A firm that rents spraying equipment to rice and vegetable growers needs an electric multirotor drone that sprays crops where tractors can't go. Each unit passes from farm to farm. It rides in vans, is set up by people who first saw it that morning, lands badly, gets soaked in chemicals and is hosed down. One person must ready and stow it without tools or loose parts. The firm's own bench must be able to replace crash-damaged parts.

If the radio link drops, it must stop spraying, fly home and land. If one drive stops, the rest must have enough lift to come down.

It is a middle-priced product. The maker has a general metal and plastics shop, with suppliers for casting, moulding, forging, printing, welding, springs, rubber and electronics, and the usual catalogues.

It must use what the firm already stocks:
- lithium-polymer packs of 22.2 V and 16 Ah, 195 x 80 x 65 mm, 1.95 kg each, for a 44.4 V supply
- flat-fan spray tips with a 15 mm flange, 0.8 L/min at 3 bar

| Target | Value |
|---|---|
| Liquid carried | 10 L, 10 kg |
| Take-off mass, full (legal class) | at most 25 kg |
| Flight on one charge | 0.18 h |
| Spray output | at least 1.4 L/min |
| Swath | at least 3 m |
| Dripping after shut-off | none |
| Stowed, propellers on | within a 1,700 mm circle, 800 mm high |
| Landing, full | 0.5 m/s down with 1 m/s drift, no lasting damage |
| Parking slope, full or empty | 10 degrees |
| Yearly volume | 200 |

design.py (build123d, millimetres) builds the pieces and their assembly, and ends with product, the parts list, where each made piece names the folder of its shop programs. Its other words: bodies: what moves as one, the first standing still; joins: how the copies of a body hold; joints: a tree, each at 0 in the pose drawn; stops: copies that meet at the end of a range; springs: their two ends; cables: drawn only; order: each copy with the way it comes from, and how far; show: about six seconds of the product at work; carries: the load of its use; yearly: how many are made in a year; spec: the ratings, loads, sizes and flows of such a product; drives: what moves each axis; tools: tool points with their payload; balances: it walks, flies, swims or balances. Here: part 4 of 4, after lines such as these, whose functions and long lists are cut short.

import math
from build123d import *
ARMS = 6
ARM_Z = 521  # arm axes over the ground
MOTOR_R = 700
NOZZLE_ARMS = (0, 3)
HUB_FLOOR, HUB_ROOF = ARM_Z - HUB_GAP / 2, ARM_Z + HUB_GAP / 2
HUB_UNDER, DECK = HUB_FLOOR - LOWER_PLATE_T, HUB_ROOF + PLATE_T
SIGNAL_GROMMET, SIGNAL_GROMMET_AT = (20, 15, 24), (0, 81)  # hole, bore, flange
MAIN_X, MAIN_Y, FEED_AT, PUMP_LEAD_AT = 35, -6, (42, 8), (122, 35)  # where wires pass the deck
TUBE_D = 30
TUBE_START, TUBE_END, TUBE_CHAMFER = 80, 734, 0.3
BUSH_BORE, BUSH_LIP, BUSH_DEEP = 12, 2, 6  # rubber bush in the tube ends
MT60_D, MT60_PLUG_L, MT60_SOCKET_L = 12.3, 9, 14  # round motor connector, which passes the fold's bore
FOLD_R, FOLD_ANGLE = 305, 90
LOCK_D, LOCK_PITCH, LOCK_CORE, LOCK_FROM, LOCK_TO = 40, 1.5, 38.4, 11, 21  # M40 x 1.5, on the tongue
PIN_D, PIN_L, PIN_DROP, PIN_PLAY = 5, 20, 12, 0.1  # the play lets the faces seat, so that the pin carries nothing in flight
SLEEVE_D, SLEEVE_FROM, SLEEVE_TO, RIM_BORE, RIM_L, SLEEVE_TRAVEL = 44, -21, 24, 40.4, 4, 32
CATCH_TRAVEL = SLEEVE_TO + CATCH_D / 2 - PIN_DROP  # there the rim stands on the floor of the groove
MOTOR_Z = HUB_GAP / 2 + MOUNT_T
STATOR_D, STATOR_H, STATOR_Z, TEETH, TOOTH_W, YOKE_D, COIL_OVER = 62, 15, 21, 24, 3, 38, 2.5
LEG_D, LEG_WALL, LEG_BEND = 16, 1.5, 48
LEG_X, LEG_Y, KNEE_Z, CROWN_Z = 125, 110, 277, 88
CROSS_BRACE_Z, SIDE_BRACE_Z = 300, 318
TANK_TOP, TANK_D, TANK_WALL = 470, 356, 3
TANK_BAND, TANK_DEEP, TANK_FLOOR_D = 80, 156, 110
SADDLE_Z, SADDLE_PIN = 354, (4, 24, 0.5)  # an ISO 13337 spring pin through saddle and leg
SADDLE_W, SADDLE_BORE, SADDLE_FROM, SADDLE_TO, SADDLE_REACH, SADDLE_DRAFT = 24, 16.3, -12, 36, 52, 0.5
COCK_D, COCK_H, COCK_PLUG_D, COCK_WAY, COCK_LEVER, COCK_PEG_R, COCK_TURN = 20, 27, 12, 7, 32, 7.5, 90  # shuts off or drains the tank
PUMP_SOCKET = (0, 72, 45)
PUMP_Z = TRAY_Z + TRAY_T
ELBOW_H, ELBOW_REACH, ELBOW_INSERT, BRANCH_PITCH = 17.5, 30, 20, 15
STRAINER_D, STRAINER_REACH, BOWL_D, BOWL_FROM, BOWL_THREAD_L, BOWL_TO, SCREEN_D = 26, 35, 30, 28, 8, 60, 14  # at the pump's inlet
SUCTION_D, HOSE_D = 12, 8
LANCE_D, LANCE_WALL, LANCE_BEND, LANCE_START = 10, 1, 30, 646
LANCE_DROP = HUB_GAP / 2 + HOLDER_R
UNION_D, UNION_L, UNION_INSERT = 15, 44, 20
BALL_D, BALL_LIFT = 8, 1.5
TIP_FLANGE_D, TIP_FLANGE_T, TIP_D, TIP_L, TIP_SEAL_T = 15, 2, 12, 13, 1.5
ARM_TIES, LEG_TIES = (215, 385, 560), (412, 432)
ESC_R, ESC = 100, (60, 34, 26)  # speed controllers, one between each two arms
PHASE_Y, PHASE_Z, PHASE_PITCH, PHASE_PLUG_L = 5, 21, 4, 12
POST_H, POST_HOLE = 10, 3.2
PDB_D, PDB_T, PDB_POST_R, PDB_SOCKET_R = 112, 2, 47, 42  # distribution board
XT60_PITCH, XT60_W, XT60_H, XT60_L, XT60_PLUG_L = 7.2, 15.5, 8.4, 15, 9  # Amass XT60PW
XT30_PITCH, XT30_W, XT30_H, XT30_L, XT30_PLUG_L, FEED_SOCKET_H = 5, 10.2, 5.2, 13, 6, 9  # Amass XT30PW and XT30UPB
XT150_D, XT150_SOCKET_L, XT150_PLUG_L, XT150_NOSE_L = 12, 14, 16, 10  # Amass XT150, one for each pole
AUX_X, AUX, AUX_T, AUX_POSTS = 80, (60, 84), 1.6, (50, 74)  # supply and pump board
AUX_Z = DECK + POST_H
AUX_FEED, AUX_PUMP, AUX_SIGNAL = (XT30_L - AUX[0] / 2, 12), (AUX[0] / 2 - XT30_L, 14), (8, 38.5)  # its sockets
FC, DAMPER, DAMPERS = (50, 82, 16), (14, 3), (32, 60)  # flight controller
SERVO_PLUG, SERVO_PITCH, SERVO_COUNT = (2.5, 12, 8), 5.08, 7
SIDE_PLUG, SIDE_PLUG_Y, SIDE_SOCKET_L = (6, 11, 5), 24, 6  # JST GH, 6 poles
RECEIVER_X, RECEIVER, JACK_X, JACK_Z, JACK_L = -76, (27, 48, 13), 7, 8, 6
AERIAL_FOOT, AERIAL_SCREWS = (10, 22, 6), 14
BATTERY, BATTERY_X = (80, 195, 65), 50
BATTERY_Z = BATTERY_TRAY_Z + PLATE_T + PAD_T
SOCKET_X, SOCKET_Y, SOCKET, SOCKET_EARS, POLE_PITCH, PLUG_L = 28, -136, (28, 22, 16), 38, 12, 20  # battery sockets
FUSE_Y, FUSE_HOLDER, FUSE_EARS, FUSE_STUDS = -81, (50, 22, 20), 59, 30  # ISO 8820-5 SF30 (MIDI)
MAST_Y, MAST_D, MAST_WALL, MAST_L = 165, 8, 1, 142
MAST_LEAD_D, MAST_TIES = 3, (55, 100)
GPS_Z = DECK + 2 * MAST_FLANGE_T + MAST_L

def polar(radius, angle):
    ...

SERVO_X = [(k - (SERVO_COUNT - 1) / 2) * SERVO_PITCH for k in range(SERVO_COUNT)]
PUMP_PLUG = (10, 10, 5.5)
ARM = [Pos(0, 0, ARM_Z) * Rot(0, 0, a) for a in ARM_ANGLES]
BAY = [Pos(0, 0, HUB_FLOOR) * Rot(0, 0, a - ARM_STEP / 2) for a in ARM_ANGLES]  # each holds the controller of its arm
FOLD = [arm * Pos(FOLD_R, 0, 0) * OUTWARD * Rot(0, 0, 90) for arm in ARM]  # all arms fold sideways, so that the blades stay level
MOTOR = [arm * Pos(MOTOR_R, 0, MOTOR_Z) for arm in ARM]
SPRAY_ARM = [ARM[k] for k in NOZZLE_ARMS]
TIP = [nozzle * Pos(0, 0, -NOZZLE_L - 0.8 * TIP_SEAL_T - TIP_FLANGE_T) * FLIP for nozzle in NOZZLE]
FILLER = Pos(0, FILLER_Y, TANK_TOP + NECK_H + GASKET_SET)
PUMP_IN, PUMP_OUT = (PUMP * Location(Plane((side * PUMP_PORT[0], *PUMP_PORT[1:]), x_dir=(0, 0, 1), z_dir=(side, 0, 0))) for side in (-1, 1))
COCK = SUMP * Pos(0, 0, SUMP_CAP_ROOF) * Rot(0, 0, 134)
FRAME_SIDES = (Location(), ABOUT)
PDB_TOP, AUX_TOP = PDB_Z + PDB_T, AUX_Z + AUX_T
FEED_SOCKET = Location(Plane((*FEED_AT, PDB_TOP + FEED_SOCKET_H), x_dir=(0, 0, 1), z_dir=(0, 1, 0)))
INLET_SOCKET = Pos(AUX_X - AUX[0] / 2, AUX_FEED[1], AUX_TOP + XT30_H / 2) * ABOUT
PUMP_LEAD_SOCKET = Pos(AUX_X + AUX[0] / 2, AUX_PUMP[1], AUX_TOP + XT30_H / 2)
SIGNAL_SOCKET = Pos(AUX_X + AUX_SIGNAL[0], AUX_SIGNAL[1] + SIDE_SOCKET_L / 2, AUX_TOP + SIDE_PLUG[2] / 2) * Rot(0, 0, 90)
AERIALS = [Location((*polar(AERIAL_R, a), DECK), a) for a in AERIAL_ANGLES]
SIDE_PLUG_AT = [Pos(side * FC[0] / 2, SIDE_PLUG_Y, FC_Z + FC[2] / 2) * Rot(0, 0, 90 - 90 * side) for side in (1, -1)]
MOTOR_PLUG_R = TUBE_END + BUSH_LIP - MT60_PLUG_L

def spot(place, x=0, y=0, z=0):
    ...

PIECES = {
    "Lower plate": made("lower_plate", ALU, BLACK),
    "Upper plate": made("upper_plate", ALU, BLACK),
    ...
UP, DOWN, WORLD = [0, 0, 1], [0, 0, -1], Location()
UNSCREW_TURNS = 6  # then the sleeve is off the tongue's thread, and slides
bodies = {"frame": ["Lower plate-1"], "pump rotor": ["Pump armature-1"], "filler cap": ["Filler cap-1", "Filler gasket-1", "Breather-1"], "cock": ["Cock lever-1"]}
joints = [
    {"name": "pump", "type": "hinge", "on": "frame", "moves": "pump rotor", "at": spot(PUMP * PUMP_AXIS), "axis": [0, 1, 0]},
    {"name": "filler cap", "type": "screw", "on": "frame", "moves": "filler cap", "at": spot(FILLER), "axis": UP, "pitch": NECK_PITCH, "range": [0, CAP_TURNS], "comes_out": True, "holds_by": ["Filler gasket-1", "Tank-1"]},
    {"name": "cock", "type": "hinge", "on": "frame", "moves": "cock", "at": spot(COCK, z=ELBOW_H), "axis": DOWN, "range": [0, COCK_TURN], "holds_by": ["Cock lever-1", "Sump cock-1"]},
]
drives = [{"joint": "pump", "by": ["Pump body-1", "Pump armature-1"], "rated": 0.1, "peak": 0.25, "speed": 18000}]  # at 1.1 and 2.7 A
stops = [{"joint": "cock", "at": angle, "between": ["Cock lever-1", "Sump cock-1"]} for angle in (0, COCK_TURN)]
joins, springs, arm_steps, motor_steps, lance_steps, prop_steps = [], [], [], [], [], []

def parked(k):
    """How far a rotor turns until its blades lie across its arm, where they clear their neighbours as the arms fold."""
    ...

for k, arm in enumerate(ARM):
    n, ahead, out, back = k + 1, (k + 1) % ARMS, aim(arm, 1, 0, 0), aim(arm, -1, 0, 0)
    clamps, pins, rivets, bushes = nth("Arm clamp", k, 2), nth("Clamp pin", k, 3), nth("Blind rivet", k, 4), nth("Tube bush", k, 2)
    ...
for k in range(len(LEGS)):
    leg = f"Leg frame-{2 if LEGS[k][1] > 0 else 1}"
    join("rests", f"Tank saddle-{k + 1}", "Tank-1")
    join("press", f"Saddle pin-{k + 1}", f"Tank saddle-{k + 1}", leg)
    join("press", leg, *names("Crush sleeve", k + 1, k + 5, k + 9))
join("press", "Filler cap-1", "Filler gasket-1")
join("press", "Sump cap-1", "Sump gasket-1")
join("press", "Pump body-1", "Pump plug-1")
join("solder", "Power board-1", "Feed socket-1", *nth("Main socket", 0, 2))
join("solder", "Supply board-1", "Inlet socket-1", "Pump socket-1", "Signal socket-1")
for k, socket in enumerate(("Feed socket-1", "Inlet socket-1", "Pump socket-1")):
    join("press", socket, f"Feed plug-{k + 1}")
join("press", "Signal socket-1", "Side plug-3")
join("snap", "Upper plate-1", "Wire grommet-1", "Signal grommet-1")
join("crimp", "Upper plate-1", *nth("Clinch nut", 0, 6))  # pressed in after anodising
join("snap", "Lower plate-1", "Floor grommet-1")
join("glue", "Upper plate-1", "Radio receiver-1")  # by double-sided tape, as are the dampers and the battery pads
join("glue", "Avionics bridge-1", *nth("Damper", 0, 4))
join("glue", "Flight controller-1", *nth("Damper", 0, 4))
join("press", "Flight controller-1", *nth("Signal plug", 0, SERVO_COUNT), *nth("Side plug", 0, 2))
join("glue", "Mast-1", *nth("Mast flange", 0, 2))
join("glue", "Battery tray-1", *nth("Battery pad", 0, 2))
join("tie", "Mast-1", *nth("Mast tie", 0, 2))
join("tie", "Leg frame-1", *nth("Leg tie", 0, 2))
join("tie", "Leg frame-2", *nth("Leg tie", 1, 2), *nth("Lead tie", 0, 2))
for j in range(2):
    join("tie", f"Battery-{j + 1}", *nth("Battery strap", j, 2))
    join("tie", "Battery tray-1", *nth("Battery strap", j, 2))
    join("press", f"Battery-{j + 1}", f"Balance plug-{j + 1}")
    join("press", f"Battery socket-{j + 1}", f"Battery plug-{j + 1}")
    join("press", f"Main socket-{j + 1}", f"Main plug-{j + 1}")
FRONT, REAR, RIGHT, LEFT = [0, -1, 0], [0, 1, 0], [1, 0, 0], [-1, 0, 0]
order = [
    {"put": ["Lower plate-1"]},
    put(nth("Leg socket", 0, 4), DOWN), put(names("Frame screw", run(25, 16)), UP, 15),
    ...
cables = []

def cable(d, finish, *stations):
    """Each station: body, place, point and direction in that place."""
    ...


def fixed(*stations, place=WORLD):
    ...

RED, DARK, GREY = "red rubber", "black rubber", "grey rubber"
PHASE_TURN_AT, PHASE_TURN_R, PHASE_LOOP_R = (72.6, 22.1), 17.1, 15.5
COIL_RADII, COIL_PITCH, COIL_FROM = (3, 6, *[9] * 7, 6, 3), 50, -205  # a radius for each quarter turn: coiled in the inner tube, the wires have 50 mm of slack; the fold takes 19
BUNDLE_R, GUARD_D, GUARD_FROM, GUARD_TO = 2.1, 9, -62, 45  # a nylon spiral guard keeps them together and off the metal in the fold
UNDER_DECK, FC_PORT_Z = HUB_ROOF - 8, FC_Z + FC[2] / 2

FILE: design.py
for k, (arm, bay) in enumerate(zip(ARM, BAY)):
    outer, loop = f"arm {k + 1}", TUBE_END + BUSH_LIP
    through_fold = [("frame", GUARD_FROM), ("frame", -PIN_DROP), (outer, PIN_DROP), (outer, GUARD_TO)]
    cable(GUARD_D, "black nylon", *[(body, FOLD[k], (0, 0, z), UP) for body, z in through_fold])
    for y, angle in ((-PHASE_PITCH, 90), (0, -30), (PHASE_PITCH, 210)):
        coil = [((*polar(r, angle + 90 * q), COIL_FROM + COIL_PITCH * q / 4), (*polar(2 * math.pi * r, angle + 90 * q + 90), COIL_PITCH)) for q, r in enumerate(COIL_RADII)]
        cable(3.5, DARK,
              *fixed(((ESC_R - PHASE_PLUG_L, PHASE_Y - y, PHASE_Z), LEFT), ((PHASE_TURN_AT[0], PHASE_Y - y, PHASE_Z + 2), LEFT), ((PHASE_TURN_AT[0] - PHASE_TURN_R - y, PHASE_TURN_AT[1], PHASE_Z + 1), REAR), place=bay),
              *fixed(((TUBE_START - 6, y, 0), RIGHT), ((TUBE_START + 2, y, 0), RIGHT), place=arm), *fixed(*coil, place=FOLD[k]),
              *[(body, FOLD[k], (*polar(BUNDLE_R, angle + 90 * len(COIL_RADII)), z), UP) for body, z in through_fold], (outer, arm, (MOTOR_PLUG_R - MT60_SOCKET_L, y, 0), RIGHT))
        cable(3.5, DARK, *[(outer, arm, at, way) for at, way in (((loop, y, 0), RIGHT), ((loop + PHASE_LOOP_R, y, PHASE_LOOP_R), UP), ((loop, y, 2 * PHASE_LOOP_R), LEFT), ((MOTOR_R + 24.5, y, MOTOR_Z + STATOR_Z - COIL_OVER), UP))])
    for y, colour in ((XT60_PITCH / 2, RED), (-XT60_PITCH / 2, DARK)):
        cable(4, colour, *fixed(((PDB_SOCKET_R + XT60_L + XT60_PLUG_L, y, POST_H + PDB_T + XT60_H / 2), RIGHT), ((ESC_R, y, 7), RIGHT), place=bay))
    slot = (1, 0, 2, 3, 4, 5)[k]  # its place in the grommet and on the header
    x, y = SIGNAL_GROMMET_AT[0] + (4.4, 3.6, 1.2, -1.2, -3.6, -4.4)[slot], SIGNAL_GROMMET_AT[1] + (0, -3.5, 4.5, 4.5, -3.5, 0)[slot]
    detour = fixed(((-MAIN_X - XT150_D, MAIN_Y + XT150_D, UNDER_DECK - 2), (0.5, 1, 0))) if k == 4 else []  # round a main plug
    across = [] if k == 2 else fixed(((70, -12, UNDER_DECK - HUB_FLOOR), LEFT), place=bay) + detour + fixed(((2 * x, 50, UNDER_DECK - 2), REAR), ((x, y - 8, UNDER_DECK - 2), REAR))
    cable(2, GREY, *fixed(((ESC_R, -12, PHASE_Z), LEFT), place=bay), *across, *fixed(((x, y, HUB_ROOF - 2), UP), ((x, y, DECK + 3), UP), ((SERVO_X[-1 - slot], FC[1] / 2 + SERVO_PLUG[1], FC_PORT_Z), FRONT)))

SOCKET_Z, SOCKET_BACK, PLUG_BACK = DECK + SOCKET[2] / 2, SOCKET_Y + SOCKET[1] / 2, SOCKET_Y - SOCKET[1] / 2 - PLUG_L
INNER_POLE, MAIN_BEND = SOCKET_X - POLE_PITCH / 2, 20
for side, colour in ((1, RED), (-1, DARK)):
    cable(6, colour, *fixed(((side * (SOCKET_X + POLE_PITCH / 2), SOCKET_BACK, SOCKET_Z), REAR), ((side * MAIN_X, -80, DECK + MAIN_BEND), REAR), ((side * MAIN_X, MAIN_Y - MAIN_BEND, DECK + MAIN_BEND), REAR), ((side * MAIN_X, MAIN_Y, PDB_TOP + XT150_SOCKET_L + XT150_PLUG_L), DOWN)))
    for x, pole in ((POLE_PITCH / 2, RED), (-POLE_PITCH / 2, DARK)):
        cable(6, pole, *fixed(((side * BATTERY_X + x, -BATTERY[1] / 2, BATTERY_Z + 24), FRONT), ((side * (SOCKET_X + 3) + x, PLUG_BACK, BATTERY_Z + 24), FRONT), ((side * SOCKET_X + x, PLUG_BACK - 22, SOCKET_Z + 22), DOWN), ((side * SOCKET_X + x, PLUG_BACK, SOCKET_Z), REAR)))
    cable(6, DARK if side > 0 else RED, *fixed(((side * INNER_POLE, SOCKET_BACK, SOCKET_Z), REAR), ((side * FUSE_STUDS / 2, FUSE_Y - FUSE_HOLDER[1] / 2, SOCKET_Z), REAR)))  # the packs are in series through the fuse

cable(1.3, GREY, *fixed(((FUSE_HOLDER[0] / 2, FUSE_Y, AUX_Z), RIGHT), ((50, -66, AUX_TOP + 3), (1, 1, 0)), ((AUX_X - 5, -34, AUX_TOP), DOWN)))  # senses the voltage between the packs
TIE_OUT, AUX_PORT_Z = (LEG_D + HOSE_D) / 2 * math.sqrt(0.5), AUX_TOP + XT30_H / 2
for side, colour in ((1, RED), (-1, DARK)):
    pole = side * XT30_PITCH / 2
    cable(2.2, colour, *fixed(((XT30_PLUG_L, pole, 0), RIGHT), place=FEED_SOCKET), *fixed(((AUX_X - AUX[0] / 2 - XT30_PLUG_L - 8, AUX_FEED[1] - pole, AUX_PORT_Z - 8), UP)), *fixed(((XT30_PLUG_L, pole, 0), LEFT), place=INLET_SOCKET))
    x, y, leg_x, leg_y = PUMP_LEAD_AT[0] + side * 1.5, PUMP_LEAD_AT[1], LEG_X + 6.6 + side * 0.8, LEG_Y + 6.6 - side * 0.8
    cable(2.2, colour, *fixed(((XT30_PLUG_L, -pole, 0), RIGHT), place=PUMP_LEAD_SOCKET), *fixed(((x + 3, y - 10, AUX_PORT_Z), REAR), ((x, y, DECK + 3), DOWN), ((x, y, HUB_UNDER - 3), DOWN), ((x + 8, y + 14, TANK_TOP + 11), (1, 2, 0)), ((leg_x + 22, leg_y - 16, TANK_TOP - 2), (0, 1, -1.5)),
                              ((leg_x, leg_y, LEG_TIES[1]), DOWN), ((leg_x, leg_y, LEG_TIES[0]), DOWN), ((leg_x + 5, leg_y + 5, SADDLE_Z + SADDLE_TO - 3), DOWN), ((leg_x + 9, leg_y + 9, CROSS_BRACE_Z + 8), DOWN), ((leg_x - 40, leg_y + 24, 220), (-1, 0, -1.2)), ((side * 2.5, PUMP_SOCKET[1] + PUMP_PLUG[0] + 20, PUMP_Z + PUMP_SOCKET[2] + 5), (-0.3, -1, -0.5)), ((side * 2.5, PUMP_SOCKET[1] + PUMP_PLUG[0], PUMP_Z + PUMP_SOCKET[2]), FRONT)))
cable(3, GREY, *fixed(((SIDE_PLUG[0], 0, 0), RIGHT), place=SIGNAL_SOCKET), *fixed(((AUX_X - 12, AUX[1] / 2 + 20, AUX_PORT_Z), LEFT), ((AUX_X - 36, SIDE_PLUG_Y + 14, AUX_PORT_Z), FRONT)), *fixed(((SIDE_PLUG[0], 0, 0), LEFT), place=SIDE_PLUG_AT[0]))
JACK_Y, COAX_Z = -RECEIVER[1] / 2 - JACK_L, DECK + JACK_Z
for side, aerial_at, way in zip((-1, 1), AERIALS, ([((RECEIVER_X - 24, JACK_Y - 15, COAX_Z), LEFT), ((RECEIVER_X - 42, 10, DECK + 2), REAR)], [((RECEIVER_X + 30, JACK_Y - 22, COAX_Z), RIGHT), ((AUX_X, JACK_Y - 22, DECK + 4), RIGHT)])):
    cable(1.8, DARK, *fixed(((RECEIVER_X + side * JACK_X, JACK_Y, COAX_Z), FRONT), *way), *fixed(((-AERIAL_FOOT[0] / 2, 0, AERIAL_FOOT[2] / 2), RIGHT), place=aerial_at))
for z, colour in ((-SERVO_PITCH / 2, DARK), (0, RED), (SERVO_PITCH / 2, GREY)):  # ground, 5 V and signal of the radio receiver
    cable(1.3, colour, *fixed(((RECEIVER_X, RECEIVER[1] / 2, DECK + 7 + z), REAR), ((RECEIVER_X + 12, 58, FC_PORT_Z + z), (1, 1, 0)), ((SERVO_X[0] - 12, FC[1] / 2 + SERVO_PLUG[1] + 12, FC_PORT_Z + z), RIGHT), ((SERVO_X[0], FC[1] / 2 + SERVO_PLUG[1], FC_PORT_Z + z), FRONT)))
cable(MAST_LEAD_D, DARK, *fixed(((0, MAST_Y - 20, GPS_Z), DOWN), *[((0, MAST_Y - (MAST_D + MAST_LEAD_D) / 2, DECK + z), DOWN) for z in MAST_TIES[::-1]], ((-14, MAST_Y - 35, DECK + 8), (-0.5, -1, 0)), ((-42, 68, DECK + 7), FRONT), ((-44, 38, FC_PORT_Z), FRONT), ((-FC[0] / 2 - SIDE_PLUG[0], SIDE_PLUG_Y, FC_PORT_Z), RIGHT)))

# Hoses: 12 x 8 from the sump's cock to the pump's strainer (to drain the tank, it is pulled off there with the cock shut),
# and 8 x 6 from the pump up a leg and along an arm to each lance
MOUTH, SEATED = (ELBOW_REACH, 0, ELBOW_H), (ELBOW_REACH - ELBOW_INSERT, 0, ELBOW_H)
cable(SUCTION_D, "clear", *fixed((SEATED, RIGHT), (MOUTH, RIGHT), place=COCK), *fixed(((STRAINER_REACH + 30, 0, ELBOW_H), LEFT), ((STRAINER_REACH - ELBOW_INSERT, 0, ELBOW_H), LEFT), place=PUMP_IN))
for k, side, port, between in zip(NOZZLE_ARMS, FRAME_SIDES, (1, -1), ([], fixed(((0, 15, 218), (-1, 1.2, 0.1))))):
    under, y = -(TUBE_D + HOSE_D) / 2, port * BRANCH_PITCH / 2
    cable(HOSE_D, "clear", *fixed(((SEATED[0], y, ELBOW_H), RIGHT), ((MOUTH[0], y, ELBOW_H), RIGHT), place=PUMP_OUT), *between,
          *fixed(((LEG_X - 20, -LEG_Y - 14, 245), (1, -0.6, 1)), ((LEG_X + 18, -LEG_Y - 18, CROSS_BRACE_Z + 8), UP), ((LEG_X + 11.5, -LEG_Y - 11.5, SADDLE_Z + SADDLE_TO - 4), UP), *[((LEG_X + TIE_OUT, -LEG_Y - TIE_OUT, z), UP) for z in LEG_TIES], ((165, -105, TANK_TOP + 8), (1, 1, 0.7)), ((ARM_TIES[0] - 26, -30, ARM_Z - 28), (0.15, 1, 0.2)), place=side),
          *fixed(((ARM_TIES[0], 0, under), RIGHT), ((FOLD_R - 55, 0, under - 11), (1, 0, -0.1)), place=ARM[k]),
          *[(f"arm {k + 1}", ARM[k], at, RIGHT) for at in ((FOLD_R + 30, 0, under - 11), *[(r, 0, under) for r in ARM_TIES[1:]], (LANCE_START + UNION_INSERT - UNION_L - 5, 0, -LANCE_DROP), (LANCE_START + 2 * UNION_INSERT - UNION_L, 0, -LANCE_DROP))])


def sleeves(**moves):
    return {f"sleeve {k + 1}.{way}": to for k in range(ARMS) for way, to in moves.items()}


ROTORS = [f"rotor {k + 1}" for k in range(ARMS)]

product = {
    "name": "Six-rotor crop-spraying drone, 10 L",
    "yearly": 200,
    "pieces": PIECES,
    "bodies": bodies,
    "joins": joins,
    "joints": joints,
    "stops": stops,
    "springs": springs,
    "drives": drives,
    "tools": [{"on": "Tank-1", "at": [0, 0, TANK_TOP - TANK_BAND + 10], "payload_kg": 10}],
    "balances": True,
    "cables": cables,
    "order": order,
    "carries": [{"on": ["Tank-1"], "newtons": 100}],
    "spec": {
        "grams": 14000,
        "volts": 44.4,
        "run_hours": 0.18,
        "loads": [{"on": f"Motor plate-{k + 1}", "newtons": 80, "way": UP, "at": spot(motor)} for k, motor in enumerate(MOTOR[:2])],  # full thrust, on an arm with a lance and on one without
        "flows": [
            {"of": "water", "bar": 0.02, "in": spot(FILLER, z=-10), "out": spot(COCK, ELBOW_REACH - 2, 0, ELBOW_H), "open": {"cock": 0}, "shut": {"cock": COCK_TURN}, "bore": 2},
            *[{"of": "water", "bar": 4, "in": spot(arm, LANCE_START + UNION_INSERT - UNION_L + 2, 0, -LANCE_DROP), "out": spot(tip, z=TIP_L - 5), "open": {f"valve {m + 1}": BALL_LIFT}, "shut": {f"valve {m + 1}": 0}, "bore": 1} for m, (arm, tip) in enumerate(zip(SPRAY_ARM, TIP))],
        ],
    },
    "show": [
        {"move": {name: 360 for name in ROTORS}, "seconds": 0.8},
        {"move": {**{name: 2520 for name in ROTORS}, "pump": 720, "valve 1": BALL_LIFT, "valve 2": BALL_LIFT}, "seconds": 2.6, "steady": True},
        {"move": {**{name: 2700 + parked(k) for k, name in enumerate(ROTORS)}, "pump": 1080, "valve 1": 0, "valve 2": 0}, "seconds": 0.8},
        {"move": sleeves(turn=360 * UNSCREW_TURNS, slide=LOCK_PITCH * UNSCREW_TURNS), "seconds": 0.5, "steady": True},
        {"move": sleeves(slide=SLEEVE_TRAVEL), "seconds": 0.2},
        {"move": {f"fold {k + 1}": FOLD_ANGLE for k in range(ARMS)}, "seconds": 1.2},
        {"move": sleeves(slide=CATCH_TRAVEL), "seconds": 0.3},  # the sleeves catch the folded arms
    ],
}
